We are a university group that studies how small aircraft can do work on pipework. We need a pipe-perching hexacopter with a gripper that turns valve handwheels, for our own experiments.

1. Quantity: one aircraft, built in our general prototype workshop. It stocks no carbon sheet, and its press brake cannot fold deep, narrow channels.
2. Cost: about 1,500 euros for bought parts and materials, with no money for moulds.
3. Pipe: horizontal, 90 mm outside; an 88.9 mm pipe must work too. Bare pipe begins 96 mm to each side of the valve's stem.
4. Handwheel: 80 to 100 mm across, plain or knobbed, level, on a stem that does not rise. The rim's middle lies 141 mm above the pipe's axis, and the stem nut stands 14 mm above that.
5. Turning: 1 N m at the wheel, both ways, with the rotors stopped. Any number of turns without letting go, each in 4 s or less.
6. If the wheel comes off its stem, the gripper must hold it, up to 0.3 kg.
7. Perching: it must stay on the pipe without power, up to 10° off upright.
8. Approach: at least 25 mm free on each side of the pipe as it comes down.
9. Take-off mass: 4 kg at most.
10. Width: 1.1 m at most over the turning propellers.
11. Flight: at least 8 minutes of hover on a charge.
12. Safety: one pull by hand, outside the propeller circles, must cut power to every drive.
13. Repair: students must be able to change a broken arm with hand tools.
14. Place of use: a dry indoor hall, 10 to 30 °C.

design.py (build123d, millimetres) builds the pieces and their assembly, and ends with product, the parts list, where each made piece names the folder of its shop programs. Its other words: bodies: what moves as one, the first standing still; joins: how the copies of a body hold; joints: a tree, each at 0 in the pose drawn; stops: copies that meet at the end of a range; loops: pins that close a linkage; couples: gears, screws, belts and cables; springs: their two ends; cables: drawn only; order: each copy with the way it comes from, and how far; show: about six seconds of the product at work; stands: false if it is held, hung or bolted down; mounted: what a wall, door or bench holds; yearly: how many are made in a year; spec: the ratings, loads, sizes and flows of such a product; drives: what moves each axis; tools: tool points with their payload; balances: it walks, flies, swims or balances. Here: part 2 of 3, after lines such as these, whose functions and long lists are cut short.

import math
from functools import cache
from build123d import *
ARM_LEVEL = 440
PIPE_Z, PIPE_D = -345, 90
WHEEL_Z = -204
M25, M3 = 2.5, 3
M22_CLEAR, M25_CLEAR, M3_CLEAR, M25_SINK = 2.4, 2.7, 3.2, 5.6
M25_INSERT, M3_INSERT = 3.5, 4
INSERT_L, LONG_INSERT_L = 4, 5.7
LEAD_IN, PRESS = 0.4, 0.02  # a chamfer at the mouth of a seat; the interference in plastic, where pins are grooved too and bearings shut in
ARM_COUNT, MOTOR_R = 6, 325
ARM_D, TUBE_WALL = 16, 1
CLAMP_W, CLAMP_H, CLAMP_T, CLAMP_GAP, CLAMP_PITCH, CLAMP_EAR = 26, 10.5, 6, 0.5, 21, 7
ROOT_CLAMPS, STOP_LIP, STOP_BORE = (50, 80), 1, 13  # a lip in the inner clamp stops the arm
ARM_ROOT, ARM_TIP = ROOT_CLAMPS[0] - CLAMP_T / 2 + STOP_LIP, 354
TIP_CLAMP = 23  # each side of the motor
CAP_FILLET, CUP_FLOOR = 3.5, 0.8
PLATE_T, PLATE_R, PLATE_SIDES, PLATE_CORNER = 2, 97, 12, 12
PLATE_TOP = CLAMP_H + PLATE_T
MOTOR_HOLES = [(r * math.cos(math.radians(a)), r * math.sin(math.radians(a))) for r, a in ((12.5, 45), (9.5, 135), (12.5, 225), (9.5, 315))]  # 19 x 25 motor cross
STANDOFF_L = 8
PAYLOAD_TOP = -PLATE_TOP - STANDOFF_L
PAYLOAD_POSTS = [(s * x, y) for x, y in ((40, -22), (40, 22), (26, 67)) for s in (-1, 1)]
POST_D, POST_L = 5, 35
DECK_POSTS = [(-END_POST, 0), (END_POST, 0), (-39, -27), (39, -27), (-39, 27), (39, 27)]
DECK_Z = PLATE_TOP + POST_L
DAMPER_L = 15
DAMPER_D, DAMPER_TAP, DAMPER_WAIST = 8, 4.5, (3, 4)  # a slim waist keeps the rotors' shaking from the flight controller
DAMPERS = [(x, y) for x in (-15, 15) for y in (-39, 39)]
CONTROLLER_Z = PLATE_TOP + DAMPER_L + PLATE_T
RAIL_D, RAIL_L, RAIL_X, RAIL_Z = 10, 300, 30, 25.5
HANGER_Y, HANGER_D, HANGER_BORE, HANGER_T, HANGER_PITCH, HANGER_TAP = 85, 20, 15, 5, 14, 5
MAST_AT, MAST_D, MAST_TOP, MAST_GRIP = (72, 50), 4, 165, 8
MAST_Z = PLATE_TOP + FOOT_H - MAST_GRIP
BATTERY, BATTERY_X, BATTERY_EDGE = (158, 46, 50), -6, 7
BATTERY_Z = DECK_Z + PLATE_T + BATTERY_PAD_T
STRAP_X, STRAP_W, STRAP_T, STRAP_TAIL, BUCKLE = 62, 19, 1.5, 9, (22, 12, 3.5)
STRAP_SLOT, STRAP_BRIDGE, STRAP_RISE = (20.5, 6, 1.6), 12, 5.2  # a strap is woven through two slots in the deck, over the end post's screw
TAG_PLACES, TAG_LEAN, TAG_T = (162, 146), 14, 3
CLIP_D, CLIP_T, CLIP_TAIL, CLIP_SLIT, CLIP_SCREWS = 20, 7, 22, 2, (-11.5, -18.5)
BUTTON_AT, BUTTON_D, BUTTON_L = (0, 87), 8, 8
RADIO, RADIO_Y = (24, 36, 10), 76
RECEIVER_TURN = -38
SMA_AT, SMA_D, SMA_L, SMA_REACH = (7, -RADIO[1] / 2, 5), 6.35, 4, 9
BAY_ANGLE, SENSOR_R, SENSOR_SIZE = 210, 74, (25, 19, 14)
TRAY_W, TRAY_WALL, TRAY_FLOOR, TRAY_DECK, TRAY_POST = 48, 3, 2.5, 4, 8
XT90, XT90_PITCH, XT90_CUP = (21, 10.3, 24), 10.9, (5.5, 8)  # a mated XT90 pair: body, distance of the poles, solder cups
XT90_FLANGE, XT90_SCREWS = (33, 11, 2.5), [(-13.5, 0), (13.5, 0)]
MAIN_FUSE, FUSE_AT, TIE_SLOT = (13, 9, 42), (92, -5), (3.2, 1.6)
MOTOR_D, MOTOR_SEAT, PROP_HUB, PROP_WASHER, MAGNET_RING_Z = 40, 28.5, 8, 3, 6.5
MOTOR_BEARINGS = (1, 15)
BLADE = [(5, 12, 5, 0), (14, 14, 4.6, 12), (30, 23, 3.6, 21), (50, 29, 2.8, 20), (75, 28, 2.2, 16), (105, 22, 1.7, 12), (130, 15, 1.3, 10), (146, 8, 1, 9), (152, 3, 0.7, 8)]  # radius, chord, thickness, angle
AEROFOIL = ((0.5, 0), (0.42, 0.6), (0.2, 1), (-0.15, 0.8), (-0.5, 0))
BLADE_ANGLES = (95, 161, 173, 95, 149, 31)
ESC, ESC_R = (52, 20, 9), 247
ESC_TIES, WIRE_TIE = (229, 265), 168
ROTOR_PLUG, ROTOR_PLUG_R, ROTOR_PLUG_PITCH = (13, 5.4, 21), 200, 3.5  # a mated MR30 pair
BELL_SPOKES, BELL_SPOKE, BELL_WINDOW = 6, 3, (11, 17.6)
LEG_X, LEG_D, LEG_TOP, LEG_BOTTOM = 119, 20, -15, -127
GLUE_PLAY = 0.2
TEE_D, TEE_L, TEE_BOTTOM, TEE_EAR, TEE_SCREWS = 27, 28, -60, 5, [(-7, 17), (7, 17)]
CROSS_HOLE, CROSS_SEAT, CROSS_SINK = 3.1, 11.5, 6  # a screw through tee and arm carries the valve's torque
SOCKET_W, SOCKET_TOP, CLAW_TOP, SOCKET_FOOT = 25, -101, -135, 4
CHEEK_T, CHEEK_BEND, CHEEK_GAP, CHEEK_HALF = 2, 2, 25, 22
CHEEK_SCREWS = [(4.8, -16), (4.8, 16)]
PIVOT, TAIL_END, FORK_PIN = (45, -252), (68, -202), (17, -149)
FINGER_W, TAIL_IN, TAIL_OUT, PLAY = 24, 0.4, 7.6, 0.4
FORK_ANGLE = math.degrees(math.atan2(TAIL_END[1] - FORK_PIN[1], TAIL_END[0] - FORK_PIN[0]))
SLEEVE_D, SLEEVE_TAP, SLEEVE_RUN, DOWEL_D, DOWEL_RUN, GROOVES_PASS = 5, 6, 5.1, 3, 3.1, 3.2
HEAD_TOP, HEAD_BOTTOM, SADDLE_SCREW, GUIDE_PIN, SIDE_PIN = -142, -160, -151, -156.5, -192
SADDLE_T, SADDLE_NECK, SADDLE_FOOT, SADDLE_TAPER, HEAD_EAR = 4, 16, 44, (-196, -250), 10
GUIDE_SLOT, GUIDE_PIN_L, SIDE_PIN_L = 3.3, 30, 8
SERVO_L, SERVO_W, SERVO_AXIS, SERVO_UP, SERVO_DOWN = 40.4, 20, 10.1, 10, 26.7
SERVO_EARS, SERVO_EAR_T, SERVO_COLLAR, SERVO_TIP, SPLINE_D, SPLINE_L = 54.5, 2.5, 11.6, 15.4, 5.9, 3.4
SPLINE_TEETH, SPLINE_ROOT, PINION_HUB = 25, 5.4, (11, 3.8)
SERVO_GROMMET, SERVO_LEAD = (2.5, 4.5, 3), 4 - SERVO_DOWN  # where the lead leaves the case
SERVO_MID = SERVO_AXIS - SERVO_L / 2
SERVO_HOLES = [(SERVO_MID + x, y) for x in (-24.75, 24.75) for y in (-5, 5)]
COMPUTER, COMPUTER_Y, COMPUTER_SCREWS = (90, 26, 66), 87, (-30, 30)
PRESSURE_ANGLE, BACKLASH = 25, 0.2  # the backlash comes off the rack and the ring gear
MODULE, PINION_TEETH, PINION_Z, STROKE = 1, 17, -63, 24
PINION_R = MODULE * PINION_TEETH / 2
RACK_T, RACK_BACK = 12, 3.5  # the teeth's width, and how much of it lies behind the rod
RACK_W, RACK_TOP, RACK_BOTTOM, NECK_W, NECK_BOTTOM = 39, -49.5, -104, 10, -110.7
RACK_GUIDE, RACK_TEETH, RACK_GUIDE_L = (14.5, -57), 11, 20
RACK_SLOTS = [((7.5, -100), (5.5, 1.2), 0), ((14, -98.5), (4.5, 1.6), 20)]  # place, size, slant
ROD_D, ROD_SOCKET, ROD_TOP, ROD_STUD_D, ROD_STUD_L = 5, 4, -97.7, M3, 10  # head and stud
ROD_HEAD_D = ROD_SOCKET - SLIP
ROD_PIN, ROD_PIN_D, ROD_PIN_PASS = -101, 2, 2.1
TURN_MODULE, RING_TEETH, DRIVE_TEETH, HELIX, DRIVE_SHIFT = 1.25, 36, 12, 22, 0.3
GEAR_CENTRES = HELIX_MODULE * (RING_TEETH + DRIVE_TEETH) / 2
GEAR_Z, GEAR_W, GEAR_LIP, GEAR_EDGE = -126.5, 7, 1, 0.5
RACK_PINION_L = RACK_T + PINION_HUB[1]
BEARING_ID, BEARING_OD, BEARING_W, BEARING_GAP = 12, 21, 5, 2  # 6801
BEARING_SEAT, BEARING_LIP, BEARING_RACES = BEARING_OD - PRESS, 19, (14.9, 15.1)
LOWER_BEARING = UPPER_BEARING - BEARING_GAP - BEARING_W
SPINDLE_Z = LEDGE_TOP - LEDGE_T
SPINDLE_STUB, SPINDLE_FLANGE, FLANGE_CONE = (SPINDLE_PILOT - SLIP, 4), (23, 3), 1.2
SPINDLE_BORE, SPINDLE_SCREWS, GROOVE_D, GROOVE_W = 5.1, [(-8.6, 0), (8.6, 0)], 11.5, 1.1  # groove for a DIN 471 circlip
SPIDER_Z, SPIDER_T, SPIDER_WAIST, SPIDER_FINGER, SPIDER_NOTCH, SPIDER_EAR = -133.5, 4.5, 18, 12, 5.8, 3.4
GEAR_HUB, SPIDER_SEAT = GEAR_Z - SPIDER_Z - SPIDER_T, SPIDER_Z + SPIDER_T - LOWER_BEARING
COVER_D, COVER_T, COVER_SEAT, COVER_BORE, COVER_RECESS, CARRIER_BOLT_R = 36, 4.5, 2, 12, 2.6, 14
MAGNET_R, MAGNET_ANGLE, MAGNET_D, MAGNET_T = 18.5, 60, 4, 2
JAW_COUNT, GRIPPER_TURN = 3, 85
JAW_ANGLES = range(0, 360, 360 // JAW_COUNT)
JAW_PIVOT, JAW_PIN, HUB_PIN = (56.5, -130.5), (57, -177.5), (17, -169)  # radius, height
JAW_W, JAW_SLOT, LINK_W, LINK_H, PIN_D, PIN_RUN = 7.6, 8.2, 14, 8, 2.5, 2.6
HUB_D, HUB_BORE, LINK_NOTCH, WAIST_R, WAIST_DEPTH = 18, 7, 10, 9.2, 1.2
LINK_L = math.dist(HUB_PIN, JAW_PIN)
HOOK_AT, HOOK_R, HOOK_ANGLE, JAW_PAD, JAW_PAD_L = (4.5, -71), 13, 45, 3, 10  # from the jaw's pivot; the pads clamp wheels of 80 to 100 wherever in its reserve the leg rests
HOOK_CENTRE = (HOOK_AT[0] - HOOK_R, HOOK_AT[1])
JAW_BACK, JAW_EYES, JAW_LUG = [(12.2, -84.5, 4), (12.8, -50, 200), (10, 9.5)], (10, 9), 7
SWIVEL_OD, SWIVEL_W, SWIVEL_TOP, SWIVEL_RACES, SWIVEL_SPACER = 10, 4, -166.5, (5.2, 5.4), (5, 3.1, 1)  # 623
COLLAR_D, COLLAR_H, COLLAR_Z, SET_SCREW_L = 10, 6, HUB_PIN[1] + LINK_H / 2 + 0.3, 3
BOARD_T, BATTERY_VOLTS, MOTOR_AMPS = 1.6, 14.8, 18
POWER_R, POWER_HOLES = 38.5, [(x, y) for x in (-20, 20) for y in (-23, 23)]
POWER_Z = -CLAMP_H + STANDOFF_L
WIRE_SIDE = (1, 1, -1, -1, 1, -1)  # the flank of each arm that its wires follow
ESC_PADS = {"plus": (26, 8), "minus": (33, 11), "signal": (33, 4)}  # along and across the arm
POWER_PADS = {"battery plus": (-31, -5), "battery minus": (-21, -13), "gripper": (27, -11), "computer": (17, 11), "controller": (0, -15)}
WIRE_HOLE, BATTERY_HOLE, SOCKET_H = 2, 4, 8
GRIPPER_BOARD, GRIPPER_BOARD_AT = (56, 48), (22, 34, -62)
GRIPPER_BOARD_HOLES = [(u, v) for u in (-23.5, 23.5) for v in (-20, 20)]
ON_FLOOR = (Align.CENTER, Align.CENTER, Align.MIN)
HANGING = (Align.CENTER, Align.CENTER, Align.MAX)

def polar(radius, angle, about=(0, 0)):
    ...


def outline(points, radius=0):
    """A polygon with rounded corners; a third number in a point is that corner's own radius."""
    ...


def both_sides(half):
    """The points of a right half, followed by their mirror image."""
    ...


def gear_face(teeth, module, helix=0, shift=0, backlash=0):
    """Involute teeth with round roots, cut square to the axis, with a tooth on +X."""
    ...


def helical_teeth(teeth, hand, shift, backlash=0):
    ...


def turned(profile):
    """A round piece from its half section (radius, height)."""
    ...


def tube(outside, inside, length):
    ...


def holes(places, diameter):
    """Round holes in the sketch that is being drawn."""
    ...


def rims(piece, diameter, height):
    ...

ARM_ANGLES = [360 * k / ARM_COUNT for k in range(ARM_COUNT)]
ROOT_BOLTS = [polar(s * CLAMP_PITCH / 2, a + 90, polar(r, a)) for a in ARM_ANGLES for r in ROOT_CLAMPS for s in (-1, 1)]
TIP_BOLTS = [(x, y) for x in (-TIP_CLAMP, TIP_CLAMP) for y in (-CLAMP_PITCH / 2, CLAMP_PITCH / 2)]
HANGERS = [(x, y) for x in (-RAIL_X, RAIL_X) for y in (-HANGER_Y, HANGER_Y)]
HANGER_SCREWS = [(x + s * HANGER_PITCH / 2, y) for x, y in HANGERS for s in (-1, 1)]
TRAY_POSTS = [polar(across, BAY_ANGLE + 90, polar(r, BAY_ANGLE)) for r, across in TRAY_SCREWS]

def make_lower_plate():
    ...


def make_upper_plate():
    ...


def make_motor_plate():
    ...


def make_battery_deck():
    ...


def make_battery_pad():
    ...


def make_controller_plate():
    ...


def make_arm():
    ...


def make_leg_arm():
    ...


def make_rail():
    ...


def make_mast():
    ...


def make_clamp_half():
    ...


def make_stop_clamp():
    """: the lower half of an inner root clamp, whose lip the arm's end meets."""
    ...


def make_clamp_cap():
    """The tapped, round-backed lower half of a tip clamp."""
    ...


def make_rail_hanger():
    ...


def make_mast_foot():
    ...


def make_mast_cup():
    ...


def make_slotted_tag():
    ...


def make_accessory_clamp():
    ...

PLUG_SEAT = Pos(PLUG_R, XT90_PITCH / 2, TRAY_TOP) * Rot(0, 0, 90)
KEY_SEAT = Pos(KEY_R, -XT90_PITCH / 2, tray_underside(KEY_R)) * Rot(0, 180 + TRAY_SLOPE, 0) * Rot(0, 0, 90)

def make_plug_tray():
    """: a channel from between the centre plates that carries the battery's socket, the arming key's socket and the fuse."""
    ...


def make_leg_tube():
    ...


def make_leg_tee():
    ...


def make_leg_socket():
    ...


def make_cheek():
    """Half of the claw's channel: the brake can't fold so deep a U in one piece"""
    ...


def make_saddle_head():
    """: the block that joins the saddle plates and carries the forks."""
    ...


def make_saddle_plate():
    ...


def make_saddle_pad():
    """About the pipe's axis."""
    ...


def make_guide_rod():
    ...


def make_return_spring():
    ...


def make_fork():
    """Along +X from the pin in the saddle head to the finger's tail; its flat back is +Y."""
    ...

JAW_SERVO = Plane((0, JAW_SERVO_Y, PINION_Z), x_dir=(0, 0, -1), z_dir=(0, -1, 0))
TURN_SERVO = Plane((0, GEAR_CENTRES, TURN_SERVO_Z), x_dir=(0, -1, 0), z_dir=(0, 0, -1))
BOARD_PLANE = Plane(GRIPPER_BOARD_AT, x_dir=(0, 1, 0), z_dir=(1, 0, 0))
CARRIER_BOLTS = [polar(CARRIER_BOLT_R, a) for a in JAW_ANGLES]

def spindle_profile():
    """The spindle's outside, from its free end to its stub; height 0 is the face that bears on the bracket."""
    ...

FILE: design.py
@cache
def make_spindle():
    lower, upper = spindle_profile()
    with BuildPart() as spindle:
        add(turned([(SPINDLE_BORE / 2, lower[0][1]), *lower, *upper, (SPINDLE_BORE / 2, upper[-1][1])]))
        with BuildSketch(Plane.XY.offset(LOWER_BEARING - SPINDLE_Z)):
            Circle(BEARING_ID)
            Circle(GROOVE_D / 2, mode=Mode.SUBTRACT)
        extrude(amount=-GROOVE_W, mode=Mode.SUBTRACT)
        with Locations(*SPINDLE_SCREWS):
            Hole(M25 / 2, SPINDLE_FLANGE[1])  # tapped
    return spindle.part


@cache
def make_rack_frame():
    pitch, root, right = math.pi * MODULE, -PINION_R - 1.25 * MODULE, PINION_R + 1.7
    top, bottom = PINION_Z + PINION_R + 1.8, PINION_Z - STROKE - PINION_R - 1.5
    tooth = lambda height: pitch / 4 - BACKLASH / 2 - height * math.tan(math.radians(PRESSURE_ANGLE))
    with BuildPart() as frame:
        with BuildSketch(Plane.XY.offset(-RACK_BACK)):
            add(outline(both_sides([(RACK_W / 2, RACK_TOP, 9), (RACK_W / 2, RACK_BOTTOM, 5), (NECK_W / 2, RACK_BOTTOM, 4.5), (NECK_W / 2, NECK_BOTTOM, 1)])))
            add(outline([(root, top, 4), (right, top, 6), (right, bottom, 5), (root, bottom, 4)]), mode=Mode.SUBTRACT)
            with Locations(*[(-PINION_R, PINION_Z + (1.5 - k) * pitch) for k in range(RACK_TEETH)]):
                add(outline([(-1.5, -tooth(-1.5)), (MODULE, -tooth(MODULE)), (MODULE, tooth(MODULE)), (-1.5, tooth(-1.5))]))
            with Locations((RACK_GUIDE[0], RACK_GUIDE[1] - STROKE / 2 - 2)):
                SlotCenterToCenter(STROKE + 6, DOWEL_D + PLAY, rotation=90, mode=Mode.SUBTRACT)
            for (x, z), size, slant in RACK_SLOTS:
                with Locations(*[Location((s * x, z), s * slant) for s in (-1, 1)]):
                    SlotOverall(*size, mode=Mode.SUBTRACT)
            holes([(0, ROD_PIN)], ROD_PIN_PASS)
        extrude(amount=RACK_T)
        with Locations(Plane.XZ.offset(-NECK_BOTTOM)):
            CounterSinkHole(ROD_SOCKET / 2, ROD_SOCKET / 2 + LEAD_IN, bottom + 1 - NECK_BOTTOM, counter_sink_angle=90)
    return frame.part


SPLINE = [polar((SPLINE_D, SPLINE_ROOT)[k % 2] / 2, 180 * k / SPLINE_TEETH) for k in range(2 * SPLINE_TEETH)]


def spline_seat(top):
    """In the top of a pinion: broached to the servo's spline, and held on it by the horn screw."""
    extrude(Pos(0, 0, top - SPLINE_L) * outline(SPLINE), amount=SPLINE_L, mode=Mode.SUBTRACT)
    with Locations((0, 0, top)):
        Cone(SPLINE_ROOT / 2 - 0.1, SPLINE_ROOT / 2 - 0.1 + LEAD_IN, LEAD_IN, align=HANGING, mode=Mode.SUBTRACT)
    Hole(M3_CLEAR / 2)


@cache
def make_rack_pinion():
    with BuildPart() as pinion:
        extrude(gear_face(PINION_TEETH, MODULE), amount=RACK_T, dir=(0, 0, 1))
        Cylinder(PINION_HUB[0] / 2, RACK_PINION_L, align=ON_FLOOR)
        spline_seat(RACK_PINION_L)
    return pinion.part


@cache
def make_drive_pinion():
    with BuildPart() as pinion:
        add(helical_teeth(DRIVE_TEETH, -1, DRIVE_SHIFT))
        spline_seat(GEAR_W)
    return pinion.part


@cache
def make_ring_gear():
    with BuildPart() as gear:
        add(helical_teeth(RING_TEETH, 1, -DRIVE_SHIFT, BACKLASH))
        Cylinder(SPIDER_WAIST - 0.5, GEAR_HUB, align=HANGING)
        with Locations((0, 0, GEAR_W - GEAR_LIP)):
            Cylinder(BEARING_SEAT / 2, GEAR_W + GEAR_HUB, align=HANGING, mode=Mode.SUBTRACT)  # bearing seat
        Hole(BEARING_LIP / 2)
        with Locations(*[(x, y, GEAR_W) for x, y in CARRIER_BOLTS]):
            CounterBoreHole(M25_CLEAR / 2, M25_INSERT / 2, INSERT_L)
        with Locations((*polar(MAGNET_R, MAGNET_ANGLE), GEAR_W)):
            Hole((MAGNET_D + GLUE_PLAY) / 2, MAGNET_T)  # for the turn counter's magnet
        chamfer(rims(gear, BEARING_SEAT, -GEAR_HUB), LEAD_IN)
    return gear.part


@cache
def make_bearing_spacer():
    return tube(BEARING_OD - 0.3, BEARING_OD - 3.5, BEARING_GAP)  # between the outer rings


@cache
def make_spider():
    reach, pin, step = JAW_PIVOT[0], JAW_PIVOT[1] - SPIDER_Z, 360 / JAW_COUNT
    corner = lambda angle, side: polar(side * LINK_W / 2, angle + 90, polar(reach, angle))
    with BuildPart() as spider:
        with BuildSketch():
            with BuildLine():
                for k in range(JAW_COUNT):
                    neck, far = (polar(s * LINK_W / 2, a + 90, polar(reach - SPIDER_FINGER, a)) for a, s in ((k * step, 1), ((k + 1) * step, -1)))
                    Polyline(polar(-SPIDER_FINGER, k * step, corner(k * step, -1)), corner(k * step, -1), corner(k * step, 1), neck)
                    ThreePointArc(neck, polar(SPIDER_WAIST, (k + 0.5) * step), far)
            make_face()
        extrude(amount=SPIDER_T, dir=(0, 0, 1))
        for angle in JAW_ANGLES:  # the ears that carry the jaw's torque keep their full height to the root
            with BuildSketch(Plane.XZ.rotated((0, 0, angle))):
                add(outline([(reach, 0), (reach, pin + SPIDER_EAR), (reach - SPIDER_NOTCH, pin + SPIDER_EAR), (reach - SPIDER_FINGER, SPIDER_T), (reach - SPIDER_FINGER, 0)]))
                with Locations((reach, pin)):
                    Circle(SPIDER_EAR)
            extrude(amount=LINK_W / 2, both=True)
        with PolarLocations(reach, JAW_COUNT):
            with Locations((0, 0, pin)):
                Box(2 * SPIDER_NOTCH, JAW_SLOT, 2 * SPIDER_NOTCH, mode=Mode.SUBTRACT)
                Cylinder(PIN_RUN / 2, LINK_W, rotation=(90, 0, 0), mode=Mode.SUBTRACT)
        split(bisect_by=Plane.XY)
        with Locations((0, 0, SPIDER_T)):
            CounterBoreHole(BEARING_LIP / 2, BEARING_SEAT / 2, SPIDER_SEAT)
        with Locations(*CARRIER_BOLTS):
            Hole(M25_CLEAR / 2)
        chamfer(rims(spider, BEARING_SEAT, SPIDER_T), LEAD_IN)
    return spider.part


@cache
def make_carrier_cover():
    with BuildPart() as cover:
        Cylinder(COVER_D / 2, COVER_T, align=HANGING)
        chamfer(rims(cover, COVER_D, -COVER_T), 0.6)
        CounterBoreHole(COVER_BORE / 2, BEARING_LIP / 2, COVER_RECESS)
        with Locations(*[Location((x, y, -COVER_T), (180, 0, 0)) for x, y in CARRIER_BOLTS]):
            CounterBoreHole(M25_CLEAR / 2, 2.4, COVER_T - COVER_SEAT)
    return cover.part


@cache
def make_push_rod():
    r, head, stud, end = ROD_D / 2, ROD_HEAD_D / 2, ROD_STUD_D / 2, SWIVEL_TOP - ROD_STUD_L
    with BuildPart() as rod:
        add(turned([(0, end), (stud - 0.35, end), (stud, end + 0.35), (stud, SWIVEL_TOP), (r, SWIVEL_TOP), (r, NECK_BOTTOM), (head, NECK_BOTTOM), (head, ROD_TOP - 0.3), (head - 0.3, ROD_TOP), (0, ROD_TOP)]))
        with Locations((0, 0, ROD_PIN)):
            Cylinder(ROD_PIN_D / 2, ROD_D, rotation=(90, 0, 0), mode=Mode.SUBTRACT)
    return rod.part


@cache
def make_link_hub():
    with BuildPart() as hub:
        Cylinder(HUB_D / 2, LINK_H)
        with PolarLocations(HUB_PIN[0], JAW_COUNT):
            Box(HUB_PIN[0] - SWIVEL_OD / 2, JAW_W, LINK_H, align=(Align.MAX, Align.CENTER, Align.CENTER))
            Cylinder(LINK_H / 2, JAW_W, rotation=(90, 0, 0))
            Cylinder((PIN_D - PRESS) / 2, JAW_W, rotation=(90, 0, 0), mode=Mode.SUBTRACT)
        with Locations((0, 0, SWIVEL_TOP - HUB_PIN[1])):
            Cylinder((SWIVEL_OD - PRESS) / 2, LINK_H, align=HANGING, mode=Mode.SUBTRACT)  # swivel seat
        Hole(HUB_BORE / 2)
        chamfer(rims(hub, SWIVEL_OD - PRESS, -LINK_H / 2), LEAD_IN)
    return hub.part


@cache
def make_jaw_link():
    with BuildPart() as link:
        with BuildSketch():
            with Locations((LINK_L / 2, 0)):
                SlotCenterToCenter(LINK_L, LINK_H)
            holes([(LINK_L / 2, s * (LINK_H / 2 + WAIST_R - WAIST_DEPTH)) for s in (-1, 1)], 2 * WAIST_R)
            holes([(0, 0), (LINK_L, 0)], PIN_RUN)
        extrude(amount=LINK_W / 2, both=True)
        with Locations((0, 0), (LINK_L, 0)):
            Box(2 * LINK_NOTCH, 2 * LINK_H, JAW_SLOT, mode=Mode.SUBTRACT)
    return link.part


@cache
def make_jaw():
    """About its pivot, with +X outward."""
    pin = (JAW_PIN[0] - JAW_PIVOT[0], JAW_PIN[1] - JAW_PIVOT[1])
    lip = polar(HOOK_R, -HOOK_ANGLE, HOOK_CENTRE)
    with BuildPart() as jaw:
        with BuildSketch():
            add(outline([(HOOK_AT[0], JAW_BACK[-1][1]), HOOK_AT, lip, (lip[0], JAW_BACK[0][1]), *JAW_BACK]))
            with BuildLine():
                RadiusArc(HOOK_AT, lip, HOOK_R)
                Line(lip, HOOK_AT)
            make_face(mode=Mode.SUBTRACT)
            for at, size in zip(((0, 0), pin), JAW_EYES):
                with Locations(at):
                    Circle(size / 2)
                    Rectangle(JAW_LUG, size, align=(Align.MIN, Align.CENTER))
            holes([(0, 0), pin], PIN_D - PRESS)
        extrude(amount=JAW_W / 2, both=True)
    return jaw.part


@cache
def make_jaw_pad():
    top = HOOK_AT[1] + JAW_PAD_L
    tips = [polar(r, -HOOK_ANGLE, HOOK_CENTRE) for r in (HOOK_R, HOOK_R - JAW_PAD)]
    inner = (HOOK_AT[0] - JAW_PAD, HOOK_AT[1])
    with BuildPart() as pad:
        with BuildSketch():
            with BuildLine():
                Polyline(inner, (inner[0], top), (HOOK_AT[0], top), HOOK_AT)
                RadiusArc(HOOK_AT, tips[0], HOOK_R)
                Line(*tips)
                RadiusArc(inner, tips[1], HOOK_R - JAW_PAD)
            make_face()
        extrude(amount=JAW_W / 2, both=True)
    return pad.part


# ======================================================================== boards
def esc_pads(name):
    along, across = ESC_PADS[name]
    return [polar(side * across, angle + 90, polar(along, angle)) for angle, side in zip(ARM_ANGLES, WIRE_SIDE)]


@cache
def make_power_board():
    with BuildPart() as board:
        with BuildSketch():
            RegularPolygon(POWER_R, PLATE_SIDES, major_radius=False, rotation=180 / PLATE_SIDES)
            holes(POWER_HOLES, M3_CLEAR)
            holes(esc_pads("plus") + esc_pads("minus"), WIRE_HOLE)
            holes([POWER_PADS["battery plus"], POWER_PADS["battery minus"]], BATTERY_HOLE)
        extrude(amount=BOARD_T)
    return board.part


@cache
def make_gripper_board():
    with BuildPart() as board:
        with BuildSketch():
            Rectangle(*GRIPPER_BOARD)
            holes(GRIPPER_BOARD_HOLES, M25_CLEAR)
        extrude(amount=BOARD_T)
    return board.part


# ======================================================================== bought units
@cache
def make_motor_base():
    with BuildPart() as base:
        add(turned([(4.5, 0), (16, 0), (18.5, 4), (19.8, 4.5), (19.8, 5.8), (17.8, 5.8), (17, 4.5), (6, 4.5), (6, 19), (4.5, 19), (4.5, 15), (3.6, 15), (3.6, 5), (4.5, 5)]))
        with PolarLocations(19.5, 8):
            Cylinder(4.6, 3.8, align=ON_FLOOR, mode=Mode.SUBTRACT)  # cooling slots
        with Locations(*MOTOR_HOLES):
            Hole(1.5, 5)
    return base.part


@cache
def make_motor_stator():
    with BuildPart() as stator:  # twelve wound teeth
        with BuildSketch(Plane.XY.offset(8)):
            Circle(17.5)
            holes([(0, 0)], 12)
            with PolarLocations(14, 12, 15):
                Rectangle(9, 1.4, mode=Mode.SUBTRACT)
        extrude(amount=8)
        with Locations((0, 0, 12)):
            with PolarLocations(12.6, 12):
                Box(6, 4, 11.5)
    return stator.part


@cache
def make_motor_bearing():
    return tube(9, 4.05, 4)  # 684


@cache
def make_motor_magnet_ring():
    with BuildPart() as ring:
        add(tube(MOTOR_D, MOTOR_D - 2, 11))
        with PolarLocations(18.45, 14):
            Box(1.3, 6, 9.5, align=ON_FLOOR)  # magnets
    return ring.part


@cache
def make_motor_bell():
    r = MOTOR_D / 2
    with BuildPart() as bell:
        add(turned([(0, 0.2), (2.8, 0.2), (2.8, 0.9), (2, 0.9), (2, 19.1), (2.8, 19.1), (2.8, 21), (10, 21), (r - 2, 17.5), (r, 17.5), (r, 19), (10.5, 23.5), (9, 23.5), (9, MOTOR_SEAT),
                    (2.5, MOTOR_SEAT), (2.5, 50), (2, 50.5), (0, 50.5)]))
        with BuildSketch(Plane.XY.offset(MOTOR_SEAT)) as windows:  # air windows between the spokes
            Circle(BELL_WINDOW[1])
            Circle(BELL_WINDOW[0], mode=Mode.SUBTRACT)
            with PolarLocations(r / 2, BELL_SPOKES):
                Rectangle(r, BELL_SPOKE, mode=Mode.SUBTRACT)
            fillet(windows.vertices(), 1.5)
        extrude(amount=-12, mode=Mode.SUBTRACT)
        with Locations((0, 0, MOTOR_SEAT - 3)):
            with PolarLocations(9, 4):
                Cylinder(2, 2.5, align=HANGING, mode=Mode.SUBTRACT)  # recesses for the propeller adapter's screws
    return bell.part


@cache
def make_propeller(hand):
    """12 x 5.5 inch; hand 1 lifts when it turns anticlockwise from above."""
    sections = []
    for radius, chord, thickness, angle in BLADE:
        place = Plane.YZ.offset(radius).location * Pos(-hand * 0.12 * max(chord - 12, 0), 0) * Rot(0, 0, hand * angle)
        foil = lambda high: Edge.make_spline([Vector(hand * x * chord, y * high * thickness) for x, y in AEROFOIL])
        sections.append(place * Wire([foil(0.7), foil(-0.3)]))
    blade = Solid.make_loft(sections)
    with BuildPart() as propeller:
        Cylinder(8.5, PROP_HUB)
        with PolarLocations(0, 2):
            add(blade)
        Hole(2.55)
    return propeller.part


@cache
def make_propeller_washer():
    return turned([(2.6, 0), (8.5, 0), (8.5, 1), (5.5, PROP_WASHER), (2.6, PROP_WASHER)])


def rounded_box(size, radius):
    with BuildPart() as box:
        Box(*size, align=ON_FLOOR)
        fillet(box.edges(), radius)
    return box.part


@cache
def make_speed_controller():
    return rounded_box(ESC, 2.5)


def cable_tie(bundle, head_at):
    """A tie drawn tight round a convex bundle."""
    with BuildPart() as tie:
        with BuildSketch():
            add(bundle)
            offset(amount=0.9)
            with Locations(head_at):
                RectangleRounded(4.6, 3.6, 1)
            add(bundle, mode=Mode.SUBTRACT)
        extrude(amount=1.25, both=True)
    return tie.part


def round_the_arm(corners):
    """The outline of a strap that passes under the arm and over the given corners (u, v, radius), listed anticlockwise."""
    circles = [(0, 0, ARM_D / 2), *corners]
    normals = [math.degrees(math.atan2(b[1] - a[1], b[0] - a[0]) - math.acos((a[2] - b[2]) / math.dist(a[:2], b[:2]))) for a, b in zip(circles, circles[1:] + circles[:1])]
    edges = []
    for k, (u, v, r) in enumerate(circles):
        start, end, after = normals[k - 1], normals[k], circles[(k + 1) % len(circles)]
        middle = start + (end - start) % 360 / 2
        edges += [Edge.make_three_point_arc(*[polar(r, a, (u, v)) for a in (start, middle, end)]), Edge.make_line(polar(r, end, (u, v)), polar(after[2], end, after[:2]))]
    return Face(Wire(edges))


@cache
def make_controller_tie():
    u, low, high = ESC[1] / 2 - 2.5, ARM_D / 2 + 2.5, ARM_D / 2 + ESC[2] - 2.5
    return cable_tie(round_the_arm([(u, low, 2.5), (u, high, 2.5), (-u, high, 2.5), (-u, low, 2.5)]), (u + 3.6, high + 1.5))


@cache
def make_wire_tie():
    return cable_tie(round_the_arm([(6.4, 5.4, 4.6)]), (2.5, 11))


@cache
def make_fuse_tie():
    width, height = MAIN_FUSE[:2]
    return cable_tie(outline(both_sides([(width / 2, -height / 2 - TRAY_FLOOR), (width / 2, height / 2, 3)])), (0, height / 2 + 1.8))


@cache
def make_battery():
    length, width, height = BATTERY
    with BuildPart() as pack:
        with BuildSketch(Plane.XZ):
            add(outline([(-length / 2, 0), (length / 2, 0), (length / 2, height), (12 - length / 2, height), (-length / 2, height - 12)]))
        extrude(amount=width / 2, both=True)
        fillet(pack.edges(), BATTERY_EDGE)
    return pack.part


@cache
def make_battery_strap():
    side, height, bridge = BATTERY[1] / 2, BATTERY_Z + BATTERY[2] - DECK_Z, STRAP_BRIDGE / 2
    with BuildPart() as strap:
        with BuildSketch(Plane.YZ):
            loop = outline(both_sides([(bridge + 1, STRAP_RISE), (bridge + STRAP_SLOT[1], 0), (side, 0), (side, height, BATTERY_EDGE)]))
            add(loop)
            offset(amount=STRAP_T)
            add(loop, mode=Mode.SUBTRACT)
        extrude(amount=STRAP_W / 2, both=True)
        with Locations((0, BATTERY_EDGE + BUCKLE[1] / 2 - side, height)):
            Box(*BUCKLE, align=ON_FLOOR)
        with BuildSketch(Plane.XZ.offset(side + STRAP_T)):  # the pointed end, laid back on the loop
            add(outline(both_sides([(STRAP_W / 2, height - BATTERY_EDGE), (STRAP_W / 2, 4 - STRAP_TAIL), (0, -STRAP_TAIL, 4)])))
        extrude(amount=STRAP_T)
    return strap.part


@cache
def make_grommet():
    t = HANGER_T / 2
    half = [(0.97 * RAIL_D / 2, t + 3), (9.5, t + 2.5), (11, t + 1.2), (11, t), (HANGER_BORE / 2, t)]
    return turned([*half, *[(r, -z) for r, z in reversed(half)]])


@cache
def make_damper():
    end, waist = DAMPER_L / 2, (DAMPER_WAIST[0] / 2, DAMPER_WAIST[1] / 2)
    half = [(0, end - DAMPER_TAP), (M3 / 2, end - DAMPER_TAP), (M3 / 2, end), (DAMPER_D / 2, end), (DAMPER_D / 2, end - DAMPER_TAP), waist]
    return turned([*half, *[(r, -z) for r, z in reversed(half)]])


@cache
def make_flight_controller():
    with BuildPart() as case:
        with BuildSketch():
            RectangleRounded(42, 68, 5)
        extrude(amount=15)
        chamfer(case.edges().group_by(Axis.Z)[-1], 1.5)
        with Locations((0, -27, 15)):
            Cylinder(4, 0.8, align=ON_FLOOR)  # lamp
        with Locations((0, 0, 15)):
            with GridLocations(26, 14, 2, 4):
                Box(10, 4, 2, align=HANGING, mode=Mode.SUBTRACT)  # sockets
    return case.part


@cache
def make_navigation_receiver():
    with BuildPart() as case:
        with BuildSketch():
            RectangleRounded(34, 34, 4)
        extrude(amount=17)
        fillet(case.edges().filter_by(Plane.XY), 1.5)
        with BuildSketch(Plane.XY.offset(5)):  # the lid's seam
            RectangleRounded(35, 35, 4)
            RectangleRounded(33, 33, 3.5, mode=Mode.SUBTRACT)
        extrude(amount=0.5, mode=Mode.SUBTRACT)
    return case.part


@cache
def make_control_receiver():
    return rounded_box(RADIO, 1.5)


@cache
def make_telemetry_radio():
    with BuildPart() as radio:
        add(rounded_box(RADIO, 1.5))
        with Locations(SMA_AT):
            Cylinder(SMA_D / 2, SMA_L, rotation=(90, 0, 0), align=ON_FLOOR)  # SMA socket, 1/4-36
        with Locations((-4, *SMA_AT[1:])):
            Box(10, 1, 5)  # lamp
    return radio.part


@cache
def make_antenna():
    """From the radio's socket: a knuckle, and the rod folded upright."""
    with BuildPart() as antenna:
        add(turned([(0, -5), (4.5, -5), (4.5, 16), (4.1, 18), (3.6, 87, 3), (0, 87)]))
        Cylinder(4, SMA_REACH, rotation=(-90, 0, 0), align=ON_FLOOR)
        with Locations((0, SMA_REACH, 0)):
            Cylinder(SMA_D / 2, SMA_L, rotation=(90, 0, 0), align=ON_FLOOR, mode=Mode.SUBTRACT)
    return antenna.part


@cache
def make_current_sensor():
    return rounded_box(SENSOR_SIZE, 2)


@cache
def make_main_fuse():
    return rounded_box(MAIN_FUSE, 3)


@cache
def make_arming_button():
    return turned([(0, -BUTTON_L), (BUTTON_D / 2, -BUTTON_L), (BUTTON_D / 2, 0), (5.5, 0), (5.5, 1.5), (2.8, 1.5), (2.8, 4, 1), (0, 4)])


def plug(width, depth, length):
    """A mated pair of keyed power connectors, along Z."""
    with BuildPart() as pair:
        with BuildSketch():
            add(outline([(-width / 2, -depth / 2), (width / 2 - 2, -depth / 2), (width / 2, -depth / 4), (width / 2, depth / 4), (width / 2 - 2, depth / 2), (-width / 2, depth / 2)], 0.5))
        extrude(amount=length / 2, both=True)
        with Locations((0, -depth / 2), (0, depth / 2)):
            Box(width, 0.8, 0.8, mode=Mode.SUBTRACT)  # the joint between the halves
    return pair.part


@cache
def make_panel_plug():
    """An XT90 socket with its flange on Z = 0 and its solder cups below, and the plug or key that is in it."""
    with BuildPart() as pair:
        with BuildSketch():
            RectangleRounded(*XT90_FLANGE[:2], 2)
            holes(XT90_SCREWS, M25_CLEAR)
        extrude(amount=XT90_FLANGE[2])
        with Locations((0, 0, XT90_FLANGE[2] + XT90[2] / 2)):
            add(plug(*XT90))
        with GridLocations(XT90_PITCH, 0, 2, 1):
            Cylinder(XT90_CUP[0] / 2, XT90_CUP[1], align=HANGING)
    return pair.part


@cache
def make_rotor_plug():
    return plug(*ROTOR_PLUG)


@cache
def make_computer():
    length, depth, height = COMPUTER
    with BuildPart() as case:
        with BuildSketch(Plane.XZ):
            add(outline(both_sides([(length / 2, 0), (length / 2, -height, 4)])))
            add(outline([(length / 2, -12), (length / 2 + 12, -12), (length / 2 + 12, -26), (length / 2, -26)]))  # USB stick
        extrude(amount=depth / 2, both=True)
        with Locations(Plane.XZ.offset(depth / 2)):
            with Locations((-17, -36)):
                with GridLocations(0, 3.9, 1, 7):
                    Box(26, 1.6, 3, mode=Mode.SUBTRACT)  # vents
            with Locations((0, -41)):
                with GridLocations(76, 36, 2, 2):
                    Hole(2.8, 1)
        with Locations(*[(x, 0) for x in COMPUTER_SCREWS]):
            Hole(1.5, 6)
    return case.part


@cache
def make_servo_case():
    with BuildPart() as case:
        with BuildSketch(Plane.XY.offset(-SERVO_DOWN)):
            with Locations((SERVO_MID, 0)):
                RectangleRounded(SERVO_L, SERVO_W, 1.5)
        extrude(amount=SERVO_DOWN + SERVO_UP)
        with BuildSketch():
            with Locations((SERVO_MID, 0)):
                RectangleRounded(SERVO_EARS, SERVO_W - 1.5, 1.5)
            holes(SERVO_HOLES, M3_CLEAR)
        extrude(amount=SERVO_EAR_T)
        Cylinder(6.5, SERVO_COLLAR, align=ON_FLOOR)
        with Locations((SERVO_AXIS, 0, SERVO_LEAD)):
            Box(*SERVO_GROMMET, align=(Align.MIN, Align.CENTER, Align.CENTER))
        with Locations((0, 0, SERVO_COLLAR)):
            Hole(SPLINE_D / 2 + 0.05, 4)
    return case.part


@cache
def make_servo_output():
    with BuildPart() as output:
        with Locations((0, 0, SERVO_TIP - SPLINE_L)):
            Cylinder(SPLINE_D / 2, SERVO_TIP - SPLINE_L - SERVO_COLLAR + 3.9, align=HANGING)
        extrude(Pos(0, 0, SERVO_TIP) * outline(SPLINE), amount=-SPLINE_L)
        with Locations((0, 0, SERVO_TIP)):
            Hole(1.5, 6)
    return output.part


@cache
def make_hall_switch():
    with BuildPart() as switch:
        Box(4, 3, 1.5, align=HANGING)
    return switch.part


@cache
def make_collar():
    with BuildPart() as collar:
        add(tube(COLLAR_D, ROD_D, COLLAR_H))
        with Locations((0, 0, COLLAR_H / 2)):
            Cylinder(M3 / 2, COLLAR_D, rotation=(0, 90, 0), align=ON_FLOOR, mode=Mode.SUBTRACT)
    return collar.part


@cache
def make_circlip():
    inner = GROOVE_D / 2
    with BuildPart() as clip:
        with BuildSketch():
            with Locations((0, 0.35)):
                Circle(inner + 1.45)
            with Locations((0, -3)):
                Rectangle(10, 7, align=(Align.CENTER, Align.MAX))
            Circle(inner + 3.3, mode=Mode.INTERSECT)
            Circle(inner, mode=Mode.SUBTRACT)
            Rectangle(3.3, 12, align=(Align.CENTER, Align.MAX), mode=Mode.SUBTRACT)
            holes([(-3.3, -6.6), (3.3, -6.6)], 1.7)
        extrude(amount=1)
    return clip.part


# ======================================================================== standard parts
def screw(size, length, head, key):
    """head: its half section, from the shank out and up; key: across the socket's flats."""
    top = head[-1][1]
    with BuildPart() as piece:
        add(turned([(0, -length), (size / 2 - 0.3, -length), (size / 2, 0.3 - length), *head, (0, top)]))
        with BuildSketch(Plane.XY.offset(top)):
            RegularPolygon(key / 2, 6, major_radius=False)
        extrude(amount=-0.35 * size, mode=Mode.SUBTRACT)
    return piece.part


@cache
def make_cap_screw(length):
    return screw(2.5, length, [(1.25, 0), (2.25, 0), (2.25, 2.25), (2.05, 2.5)], 2)


@cache
def make_button_screw(size, length):
    rim, high, key = {2.5: (2.35, 1.4, 1.5), 3: (2.85, 1.65, 2)}[size]
    return screw(size, length, [(size / 2, 0), (rim, 0), (rim, 0.25), (0.8 * rim, 0.7 * high), (0.48 * rim, high)], key)


@cache
def make_countersunk_screw(length):
    return screw(2.5, length, [(1.25, -1.55), (2.8, 0)], 1.5)


@cache
def make_tapping_screw(size, length):
    rim, high = 0.95 * size, 0.83 * size
    with BuildPart() as piece:
        add(turned([(0, -length), (0.1 * size, -length), (size / 2, 0.8 * size - length), (size / 2, 0), (rim, 0), (rim, 0.58 * high), (0.66 * rim, high), (0, high)]))
        with Locations((0, 0, high)):
            with PolarLocations(0, 2, angular_range=180):
                Box(size, 0.25 * size, high, mode=Mode.SUBTRACT)
    return piece.part


@cache
def make_lock_nut(size):
    flats, hexagon, height = {2.5: (5, 2, 2.75), 3: (5.5, 2.4, 4), 5: (8, 4.7, 6.2)}[size]
    with BuildPart() as nut:
        with BuildSketch():
            RegularPolygon(flats / 2, 6, major_radius=False)
        extrude(amount=hexagon)
        with Locations((0, 0, hexagon)):
            Cone(0.47 * flats, 0.4 * flats, height - hexagon, align=ON_FLOOR)
        Hole(size / 2)
    return nut.part


HEXAGON_STANDOFF_M = 3  # thread, major diameter
HEXAGON_STANDOFF_L = STANDOFF_L  # length
HEXAGON_STANDOFF_AF = 5.5  # width across flats
HEXAGON_STANDOFF_DEPTH = 4.0  # thread depth from each end; half of L where it runs right through


@cache
def make_hexagon_standoff_standoff():
    up = (Align.CENTER, Align.CENTER, Align.MIN)
    with BuildPart() as standoff:
        Cylinder(0.59 * HEXAGON_STANDOFF_AF, HEXAGON_STANDOFF_L, align=up)
        chamfer(standoff.edges().filter_by(GeomType.CIRCLE), 0.08 * HEXAGON_STANDOFF_AF)  # turned ends, which cut the hexagon's corners
        with BuildSketch():
            RegularPolygon(HEXAGON_STANDOFF_AF / 2, 6, major_radius=False, rotation=30)
        extrude(amount=HEXAGON_STANDOFF_L, mode=Mode.INTERSECT)
        with Locations((0, 0, 0), (0, 0, HEXAGON_STANDOFF_L - HEXAGON_STANDOFF_DEPTH)):
            Cylinder(HEXAGON_STANDOFF_M / 2, HEXAGON_STANDOFF_DEPTH, align=up, mode=Mode.SUBTRACT)  # threads, at their major diameter
    return standoff.part


@cache
def make_panel_nut():
    with BuildPart() as nut:
        with BuildSketch():
            RegularPolygon(13 / 2, 6, major_radius=False)
            holes([(0, 0)], BUTTON_D)
        extrude(amount=4)
    return nut.part


@cache
def make_cup_washer():
    return turned([(M25_CLEAR / 2, 0), (2.8, 0), (3.3, 0.8), (3.3, 2.2), (2.9, 2.9), (2.35, 2.9), (2.35, CUP_FLOOR), (M25_CLEAR / 2, CUP_FLOOR)])

@cache
def make_insert(size, length):
    return turned([(size / 2, 0), (size / 2 + 0.5, 0), (size / 2 + 0.5, -length), (size / 2, -length)])


@cache
def make_grooved_pin(size, length, centred=True):
    """The ridges of three rolled grooves bite: over the middle third (ISO 8742), or over the half that goes in (ISO 8741)."""
    r, c = size / 2, size / 10
    start, span = (length / 3, length / 3) if centred else (0, length / 2)
    with BuildPart() as pin:
        add(turned([(0, 0), (r - c, 0), (r, c), (r, length - c), (r - c, length), (0, length)]))
        with Locations((0, 0, start)):
            with PolarLocations(r, 3):
                Box(c, c, span, rotation=(0, 0, 45), align=ON_FLOOR, mode=Mode.SUBTRACT)
    return pin.part


@cache
def make_ring(outside, inside, height):
    return tube(outside, inside, height)


@cache
def make_set_screw():
    return screw(M3, SET_SCREW_L, [(M3 / 2, 0)], 1.5)


# ======================================================================== the test rig that the aircraft perches and works on
PIPE_LEVEL = ARM_LEVEL + PIPE_Z
ELBOW_X, ELBOW_R, ELBOW_REACH, PAD_X, PAD_T, SUPPORT_X, ADAPTER_D = 418, 56, 84, 428, 15, 62, 104
PIPE_ENDS = (54, ELBOW_X - ELBOW_R)
WHEEL_H = WHEEL_Z - PIPE_Z


@cache
def make_valve_body():
    with BuildPart() as valve:
        with BuildSketch(Plane.YZ):
            Circle(44)
            add(outline(both_sides([(33, 0), (30, 66)])))
        extrude(amount=16, both=True)
        fillet(valve.edges().filter_by(Plane.YZ), 7)
        with BuildSketch(Plane.YZ.offset(20)):
            RegularPolygon(39, 8, major_radius=False, rotation=22.5)
        extrude(amount=14)
        Cylinder(34, 108, rotation=(0, 90, 0))
        mirror(about=Plane.YZ)
        add(turned([(0, 56), (27, 56), (31, 64), (37, 67), (37, 76, 2), (0, 76)]))
        for low, high, flats in ((76, 88, 48), (108, 124, 25)):
            with BuildSketch(Plane.XY.offset(low)):
                RegularPolygon(flats / 2, 6, major_radius=False)
            extrude(amount=high - low)
        add(turned([(0, 88), (20, 88), (11, 96), (11, 108), (0, 108)]))
        with Locations((0, 0, 124)):
            Hole(5.1, 30)
        Cylinder(30, 2 * PIPE_ENDS[0], rotation=(0, 90, 0), mode=Mode.SUBTRACT)  # waterway
        Box(22, 50, 70, align=ON_FLOOR, mode=Mode.SUBTRACT)  # gate chamber
    return valve.part


@cache
def make_handwheel():
    """Six knobs on a hexagonal rim, with the valve's stem and nut."""
    with BuildPart() as wheel:
        with PolarLocations(41, 6):
            Sphere(8)
        with PolarLocations(36, 6, 30):
            Cylinder(5, 41, rotation=(90, 0, 0))
        with PolarLocations(20, 6):
            Cylinder(3.5, 36, rotation=(0, 90, 0))
        with BuildSketch(Plane.XY.offset(-3)):  # web
            RegularPolygon(34, 6, major_radius=False)
        extrude(amount=2)
        add(turned([(0, -46.9), (5, -46.9), (5, -9), (11, -9), (12, 4), (4, 4), (4, 14, 1), (0, 14)]))
        with BuildSketch(Plane.XY.offset(4)):
            RegularPolygon(7, 6, major_radius=False)
        extrude(amount=7)
    return wheel.part


@cache
def make_adapter():
    with BuildPart() as adapter:
        with BuildSketch(Plane.XY.offset(35)):
            RegularPolygon(ADAPTER_D / 2 + 1, 8, major_radius=False, rotation=22.5)
            holes([(0, 0)], 68)
        extrude(amount=PIPE_ENDS[0] - 35)
        with Locations((0, 0, PIPE_ENDS[0])):
            add(tube(ADAPTER_D, PIPE_D, 42))
    return adapter.part


@cache
def make_pipe():
    return tube(PIPE_D, PIPE_D - 4, PIPE_ENDS[1] - PIPE_ENDS[0])


@cache
def make_elbow():
    """About the crossing of its two axes; its socket opens toward -X."""
    with BuildPart() as elbow:
        with BuildLine(Plane.XZ) as path:
            FilletPolyline((-ELBOW_REACH, 0), (0, 0), (0, PAD_T - PIPE_LEVEL), radius=ELBOW_R)
        with BuildSketch(Plane.YZ.offset(-ELBOW_REACH)):
            Circle(PIPE_D / 2 + 2)
            holes([(0, 0)], PIPE_D)
        sweep(path=path.line)
    return elbow.part


@cache
def make_pipe_support():
    with BuildPart() as support:
        with BuildSketch(Plane.YZ):
            add(outline(both_sides([(62, 0), (62, PIPE_LEVEL)])))
            holes([(0, PIPE_LEVEL)], ADAPTER_D)
        extrude(amount=8, both=True)
    return support.part


@cache
def make_floor_pad():
    with BuildPart() as pad:
        Box(116, 116, PAD_T, align=ON_FLOOR)
    return pad.part


# ======================================================================== places
AIR = Pos(0, 0, ARM_LEVEL)
FLIP = Rot(180, 0, 0)
ACROSS = Plane.YZ.location  # a flat piece stands square to X
FRONTAL = Plane.XZ.location  # a flat piece faces the front
ARMS = [AIR * Rot(0, 0, a) for a in ARM_ANGLES]
PODS = [arm * Pos(MOTOR_R, 0, 0) for arm in ARMS]
MOTORS = [pod * Pos(0, 0, PLATE_TOP) for pod in PODS]
ROTORS = [motor * Rot(0, 0, blade - arm) for motor, blade, arm in zip(MOTORS, BLADE_ANGLES, ARM_ANGLES)]
FRONT_ARMS, OTHER_ARMS = (4, 5), (0, 1, 2, 3)
LEG_ARMS, PLAIN_ARMS = (3, 0), (1, 2, 4, 5)
LEGS = [AIR * Pos(s * LEG_X, 0, 0) for s in (-1, 1)]
HALVES = [leg * Rot(0, 0, a) for leg in LEGS for a in (0, 180)]  # left front, left rear, right front, right rear
CLAW_PLANES = [half * ACROSS for half in HALVES]
FINGERS = [plane * Pos(-PIVOT[0], PIVOT[1]) for plane in CLAW_PLANES]
TAILS = [plane * Pos(*TAIL_END) for plane in CLAW_PLANES]
FORKS = [plane * Pos(*FORK_PIN) * Rot(0, 0, FORK_ANGLE) for plane in CLAW_PLANES]
SERVOS = [AIR * JAW_SERVO.location, AIR * TURN_SERVO.location]
CARRIER = AIR * Rot(0, 0, GRIPPER_TURN)
JAW_PLANES = [CARRIER * Rot(0, 0, a) * FRONTAL for a in JAW_ANGLES]
DRIVE_PHASE = 270 + 180 / DRIVE_TEETH + (90 - GRIPPER_TURN) * RING_TEETH / DRIVE_TEETH
PINIONS = [AIR * Pos(0, RACK_BACK - RACK_T, PINION_Z) * Rot(-90, 0, 180), AIR * Pos(0, GEAR_CENTRES, GEAR_Z) * Rot(0, 0, DRIVE_PHASE)]
SERVO_OUTPUTS = [pinion * Pos(0, 0, top - SPLINE_L + SERVO_TIP) * FLIP for pinion, top in zip(PINIONS, (RACK_PINION_L, GEAR_W))]
BOARD = AIR * BOARD_PLANE.location
BAY = AIR * Rot(0, 0, BAY_ANGLE)
SENSOR = BAY * Pos(SENSOR_R, 0, -CLAMP_H)
BATTERY_PLUG, ARMING_KEY = BAY * PLUG_SEAT, BAY * KEY_SEAT
FUSE = BAY * Pos(*FUSE_AT, TRAY_FLOOR - CLAMP_H + MAIN_FUSE[1] / 2) * ACROSS
ROTOR_PLUG_Z = (ARM_D + ROTOR_PLUG[1]) / 2
GRIPPER_PLUG = AIR * Pos(80, 12, -72)
RIG = Pos(0, 0, PIPE_LEVEL)
RIG_SIDES = [Rot(0, 0, a) for a in (180, 0)]


def at(points, z, turn=Location()):
    return [AIR * Pos(x, y, z) * turn for x, y in points]


if __name__ == "__main__":
    assembly = Compound(children=[
        AIR * Pos(0, 0, -PLATE_TOP) * make_lower_plate(),  # Lower plate-1
        AIR * Pos(0, 0, CLAMP_H) * make_upper_plate(),  # Upper plate-1
        *[ARMS[k] * Pos(ARM_ROOT, 0, 0) * ACROSS * make_arm() for k in PLAIN_ARMS],  # Arm
        *[ARMS[k] * Pos(ARM_ROOT, 0, 0) * ACROSS * make_leg_arm() for k in LEG_ARMS],  # Leg arm
        *[arm * Pos(ROOT_CLAMPS[0], 0, 0) * ACROSS * Rot(0, 0, 180) * make_stop_clamp() for arm in ARMS],  # Stop clamp
        *[arm * Pos(ROOT_CLAMPS[k], 0, 0) * ACROSS * Rot(0, 0, a) * make_clamp_half() for k, a in ((1, 180), (0, 0), (1, 0)) for arm in ARMS],  # Root clamp
        *[p * make_cap_screw(30) for p in at(ROOT_BOLTS, -PLATE_TOP, FLIP)],  # Root bolt
        *[p * make_lock_nut(2.5) for p in at(ROOT_BOLTS, PLATE_TOP)],  # Root nut
        *[PODS[k] * Pos(s * TIP_CLAMP, 0, 0) * ACROSS * make_clamp_half() for k in OTHER_ARMS for s in (-1, 1)],  # Blue clamp
        *[PODS[k] * Pos(s * TIP_CLAMP, 0, 0) * ACROSS * make_clamp_half() for k in FRONT_ARMS for s in (-1, 1)],  # Orange clamp
        *[PODS[k] * Pos(s * TIP_CLAMP, 0, 0) * ACROSS * make_clamp_cap() for k in OTHER_ARMS for s in (-1, 1)],  # Blue clamp cap
        *[PODS[k] * Pos(s * TIP_CLAMP, 0, 0) * ACROSS * make_clamp_cap() for k in FRONT_ARMS for s in (-1, 1)],  # Orange clamp cap
        *[MOTORS[k] * Pos(*p) * make_cup_washer() for k in OTHER_ARMS for p in TIP_BOLTS],  # Blue cup washer
        *[MOTORS[k] * Pos(*p) * make_cup_washer() for k in FRONT_ARMS for p in TIP_BOLTS],  # Orange cup washer
        *[motor * Pos(*p, CUP_FLOOR) * make_cap_screw(20) for motor in MOTORS for p in TIP_BOLTS],  # Tip screw
        *[pod * Pos(0, 0, CLAMP_H) * make_motor_plate() for pod in PODS],  # Motor plate
        *[pod * Pos(*p, CLAMP_H) * FLIP * make_button_screw(3, 6) for pod in PODS for p in MOTOR_HOLES],  # Motor screw
        *[motor * make_motor_base() for motor in MOTORS],  # Motor base
        *[motor * make_motor_stator() for motor in MOTORS],  # Motor stator
        *[motor * Pos(0, 0, z) * make_motor_bearing() for motor in MOTORS for z in MOTOR_BEARINGS],  # Motor bearing
        *[rotor * Pos(0, 0, MAGNET_RING_Z) * make_motor_magnet_ring() for rotor in ROTORS],  # Motor magnet ring
        *[rotor * make_motor_bell() for rotor in ROTORS],  # Motor bell
        *[rotor * Pos(0, 0, MOTOR_SEAT + PROP_HUB / 2) * make_propeller(1) for rotor in ROTORS[0::2]],  # Propeller CCW
        *[rotor * Pos(0, 0, MOTOR_SEAT + PROP_HUB / 2) * make_propeller(-1) for rotor in ROTORS[1::2]],  # Propeller CW
        *[rotor * Pos(0, 0, MOTOR_SEAT + PROP_HUB) * make_propeller_washer() for rotor in ROTORS],  # Propeller washer
        *[rotor * Pos(0, 0, MOTOR_SEAT + PROP_HUB + PROP_WASHER) * make_lock_nut(5) for rotor in ROTORS],  # Propeller nut
        *[arm * Pos(ESC_R, 0, ARM_D / 2) * make_speed_controller() for arm in ARMS],  # Speed controller
        *[arm * Pos(ROTOR_PLUG_R, 0, ROTOR_PLUG_Z) * ACROSS * make_rotor_plug() for arm in ARMS],  # Rotor plug
        *[arm * Pos(r, 0, 0) * Rot(0, 0, 90 - 90 * s) * ACROSS * make_controller_tie() for arm, s in zip(ARMS, WIRE_SIDE) for r in ESC_TIES],  # Controller tie
        *[arm * Pos(WIRE_TIE, 0, 0) * Rot(0, 0, 90 - 90 * s) * ACROSS * make_wire_tie() for arm, s in zip(ARMS, WIRE_SIDE)],  # Wire tie
        *[ARMS[k] * Pos(r, 0, 0) * ACROSS * Rot(0, 0, WIRE_SIDE[k] * TAG_LEAN) * make_slotted_tag() for k, r in zip(FRONT_ARMS, TAG_PLACES)],  # Slotted tag
        PODS[4] * ACROSS * make_accessory_clamp(),  # Accessory clamp-1
        *[PODS[4] * Pos(0, CLIP_D / 2, z) * Rot(-90, 0, 0) * make_tapping_screw(2.2, 19) for z in CLIP_SCREWS],  # Brass screw
        *[p * make_rail_hanger() for p in at(HANGERS, RAIL_Z, FRONTAL)],  # Rail hanger
        *[p * make_grommet() for p in at(HANGERS, RAIL_Z, FRONTAL)],  # Rail grommet
        *[p * make_button_screw(2.5, 6) for p in at(HANGER_SCREWS, CLAMP_H, FLIP)],  # Hanger screw
        *[AIR * Pos(s * RAIL_X, RAIL_L / 2, RAIL_Z) * FRONTAL * make_rail() for s in (-1, 1)],  # Rail
        *[p * make_ring(POST_D, 3, POST_L) for p in at(DECK_POSTS, PLATE_TOP)],  # Deck post
        *[p * make_damper() for p in at(DAMPERS, PLATE_TOP + DAMPER_L / 2)],  # Damper
        *[p * make_button_screw(3, 6) for p in at(DECK_POSTS + DAMPERS + [MAST_AT], CLAMP_H, FLIP)],  # Upper plate screw
        AIR * Pos(0, 0, CONTROLLER_Z - PLATE_T) * make_controller_plate(),  # Controller plate-1
        *[p * make_button_screw(3, 6) for p in at(DAMPERS, CONTROLLER_Z)],  # Damper screw
        AIR * Pos(0, 0, CONTROLLER_Z) * make_flight_controller(),  # Flight controller-1
        AIR * Pos(0, 0, DECK_Z) * make_battery_deck(),  # Battery deck-1
        *[p * make_button_screw(3, 6) for p in at(DECK_POSTS, DECK_Z + PLATE_T)],  # Deck screw
        AIR * Pos(0, 0, DECK_Z + PLATE_T) * make_battery_pad(),  # Battery pad-1
        AIR * Pos(BATTERY_X, 0, BATTERY_Z) * make_battery(),  # Battery-1
        *[AIR * Rot(0, 0, a) * Pos(-STRAP_X, 0, DECK_Z) * make_battery_strap() for a in (0, 180)],  # Battery strap
        AIR * Pos(*MAST_AT, PLATE_TOP) * make_mast_foot(),  # Mast foot-1
        AIR * Pos(*MAST_AT, MAST_Z) * make_mast(),  # Mast-1
        AIR * Pos(*MAST_AT, MAST_TOP) * FLIP * make_mast_cup(),  # Mast cup-1
        AIR * Pos(*MAST_AT, MAST_TOP) * Rot(0, 0, RECEIVER_TURN) * make_navigation_receiver(),  # Navigation receiver-1
        AIR * Pos(*BUTTON_AT, PLATE_TOP) * make_arming_button(),  # Arming button-1
        AIR * Pos(*BUTTON_AT, CLAMP_H) * FLIP * make_panel_nut(),  # Button nut-1
        AIR * Pos(0, -RADIO_Y, -CLAMP_H) * make_telemetry_radio(),  # Telemetry radio-1
        AIR * Pos(0, -RADIO_Y - SMA_REACH, -CLAMP_H) * Pos(*SMA_AT) * make_antenna(),  # Antenna-1
        AIR * Pos(0, RADIO_Y, -CLAMP_H) * make_control_receiver(),  # Control receiver-1
        SENSOR * make_current_sensor(),  # Current sensor-1
        BAY * make_plug_tray(),  # Plug tray-1
        *[p * make_insert(3, LONG_INSERT_L) for p in at(TRAY_POSTS, -CLAMP_H, FLIP) + at(TRAY_POSTS, CLAMP_H)],  # Tray insert
        *[p * make_button_screw(3, 6) for p in at(TRAY_POSTS, -PLATE_TOP, FLIP) + at(TRAY_POSTS, PLATE_TOP)],  # Tray screw
        BATTERY_PLUG * make_panel_plug(),  # Battery plug-1
        ARMING_KEY * make_panel_plug(),  # Arming key-1
        *[seat * Pos(*p) * make_insert(2.5, INSERT_L) for seat in (BATTERY_PLUG, ARMING_KEY) for p in XT90_SCREWS],  # Flange insert
        *[seat * Pos(*p, XT90_FLANGE[2]) * make_button_screw(2.5, 6) for seat in (BATTERY_PLUG, ARMING_KEY) for p in XT90_SCREWS],  # Flange screw
        FUSE * make_main_fuse(),  # Main fuse-1
        FUSE * Pos(0, 0, MAIN_FUSE[2] / 2) * make_fuse_tie(),  # Fuse tie-1
        GRIPPER_PLUG * plug(7, 4, 16),  # Gripper plug-1
        *[p * make_hexagon_standoff_standoff() for p in at(POWER_HOLES, -CLAMP_H) + at(PAYLOAD_POSTS, PAYLOAD_TOP)],  # Standoff
        *[p * make_button_screw(3, 5) for p in at(POWER_HOLES, -PLATE_TOP, FLIP) + at(PAYLOAD_POSTS, -CLAMP_H)],  # Lower plate screw
        AIR * Pos(0, 0, POWER_Z) * make_power_board(),  # Power board-1
        *[p * make_button_screw(3, 5) for p in at(POWER_HOLES, POWER_Z + BOARD_T)],  # Power board screw

        *[leg * make_leg_tee() for leg in LEGS],  # Leg tee
        *[leg * Pos(*p, -TEE_EAR) * FLIP * make_insert(3, INSERT_L) for leg in LEGS for p in TEE_SCREWS],  # Tee insert
        *[leg * Pos(*p, TEE_EAR) * make_button_screw(3, 10) for leg in LEGS for p in TEE_SCREWS],  # Tee screw
        *[leg * Pos(0, 0, LEG_TOP) * FLIP * make_insert(3, LONG_INSERT_L) for leg in LEGS],  # Cross insert
        *[leg * Pos(0, 0, CROSS_SEAT) * make_button_screw(3, 25) for leg in LEGS],  # Cross screw
        *[leg * Pos(0, 0, LEG_BOTTOM) * make_leg_tube() for leg in LEGS],  # Leg tube
        *[leg * Pos(0, 0, CLAW_TOP) * make_leg_socket() for leg in LEGS],  # Leg socket
        *[half * Pos(*p, CLAW_TOP) * FLIP * make_insert(3, INSERT_L) for half in HALVES for p in CHEEK_SCREWS],  # Socket insert
        *[half * make_cheek() for half in HALVES],  # Cheek
        *[half * Pos(*p, CLAW_TOP - CHEEK_T) * FLIP * make_button_screw(3, 6) for half in HALVES for p in CHEEK_SCREWS],  # Cheek screw
        *[leg * ACROSS * make_saddle_head() for leg in LEGS],  # Saddle head
        *[leg * Pos(0, 0, HEAD_TOP) * make_insert(3, LONG_INSERT_L) for leg in LEGS],  # Rod insert
        *[plane * Pos(0, SADDLE_SCREW, TAIL_OUT + PLAY) * make_insert(2.5, INSERT_L) for plane in CLAW_PLANES],  # Saddle insert
        *[plane * Pos(0, 0, TAIL_OUT + PLAY) * make_saddle_plate() for plane in CLAW_PLANES],  # Saddle plate
        *[plane * Pos(0, SADDLE_SCREW, TAIL_OUT + PLAY + SADDLE_T) * make_countersunk_screw(8) for plane in CLAW_PLANES],  # Saddle screw
        *[leg * ACROSS * Pos(0, GUIDE_PIN, -GUIDE_PIN_L / 2) * make_grooved_pin(DOWEL_D, GUIDE_PIN_L) for leg in LEGS],  # Guide pin
        *[plane * Pos(0, SIDE_PIN, TAIL_OUT + PLAY + 0.2) * make_grooved_pin(DOWEL_D, SIDE_PIN_L, False) for plane in CLAW_PLANES],  # Side pin
        *[plane * Pos(0, PIPE_Z, TAIL_OUT + PLAY) * make_saddle_pad() for plane in CLAW_PLANES],  # Saddle pad
        *[leg * Pos(0, 0, HEAD_TOP) * make_guide_rod() for leg in LEGS],  # Guide rod
        *[leg * Pos(0, 0, HEAD_TOP) * make_return_spring() for leg in LEGS],  # Return spring
        *[fork * make_fork() for fork in FORKS],  # Fork
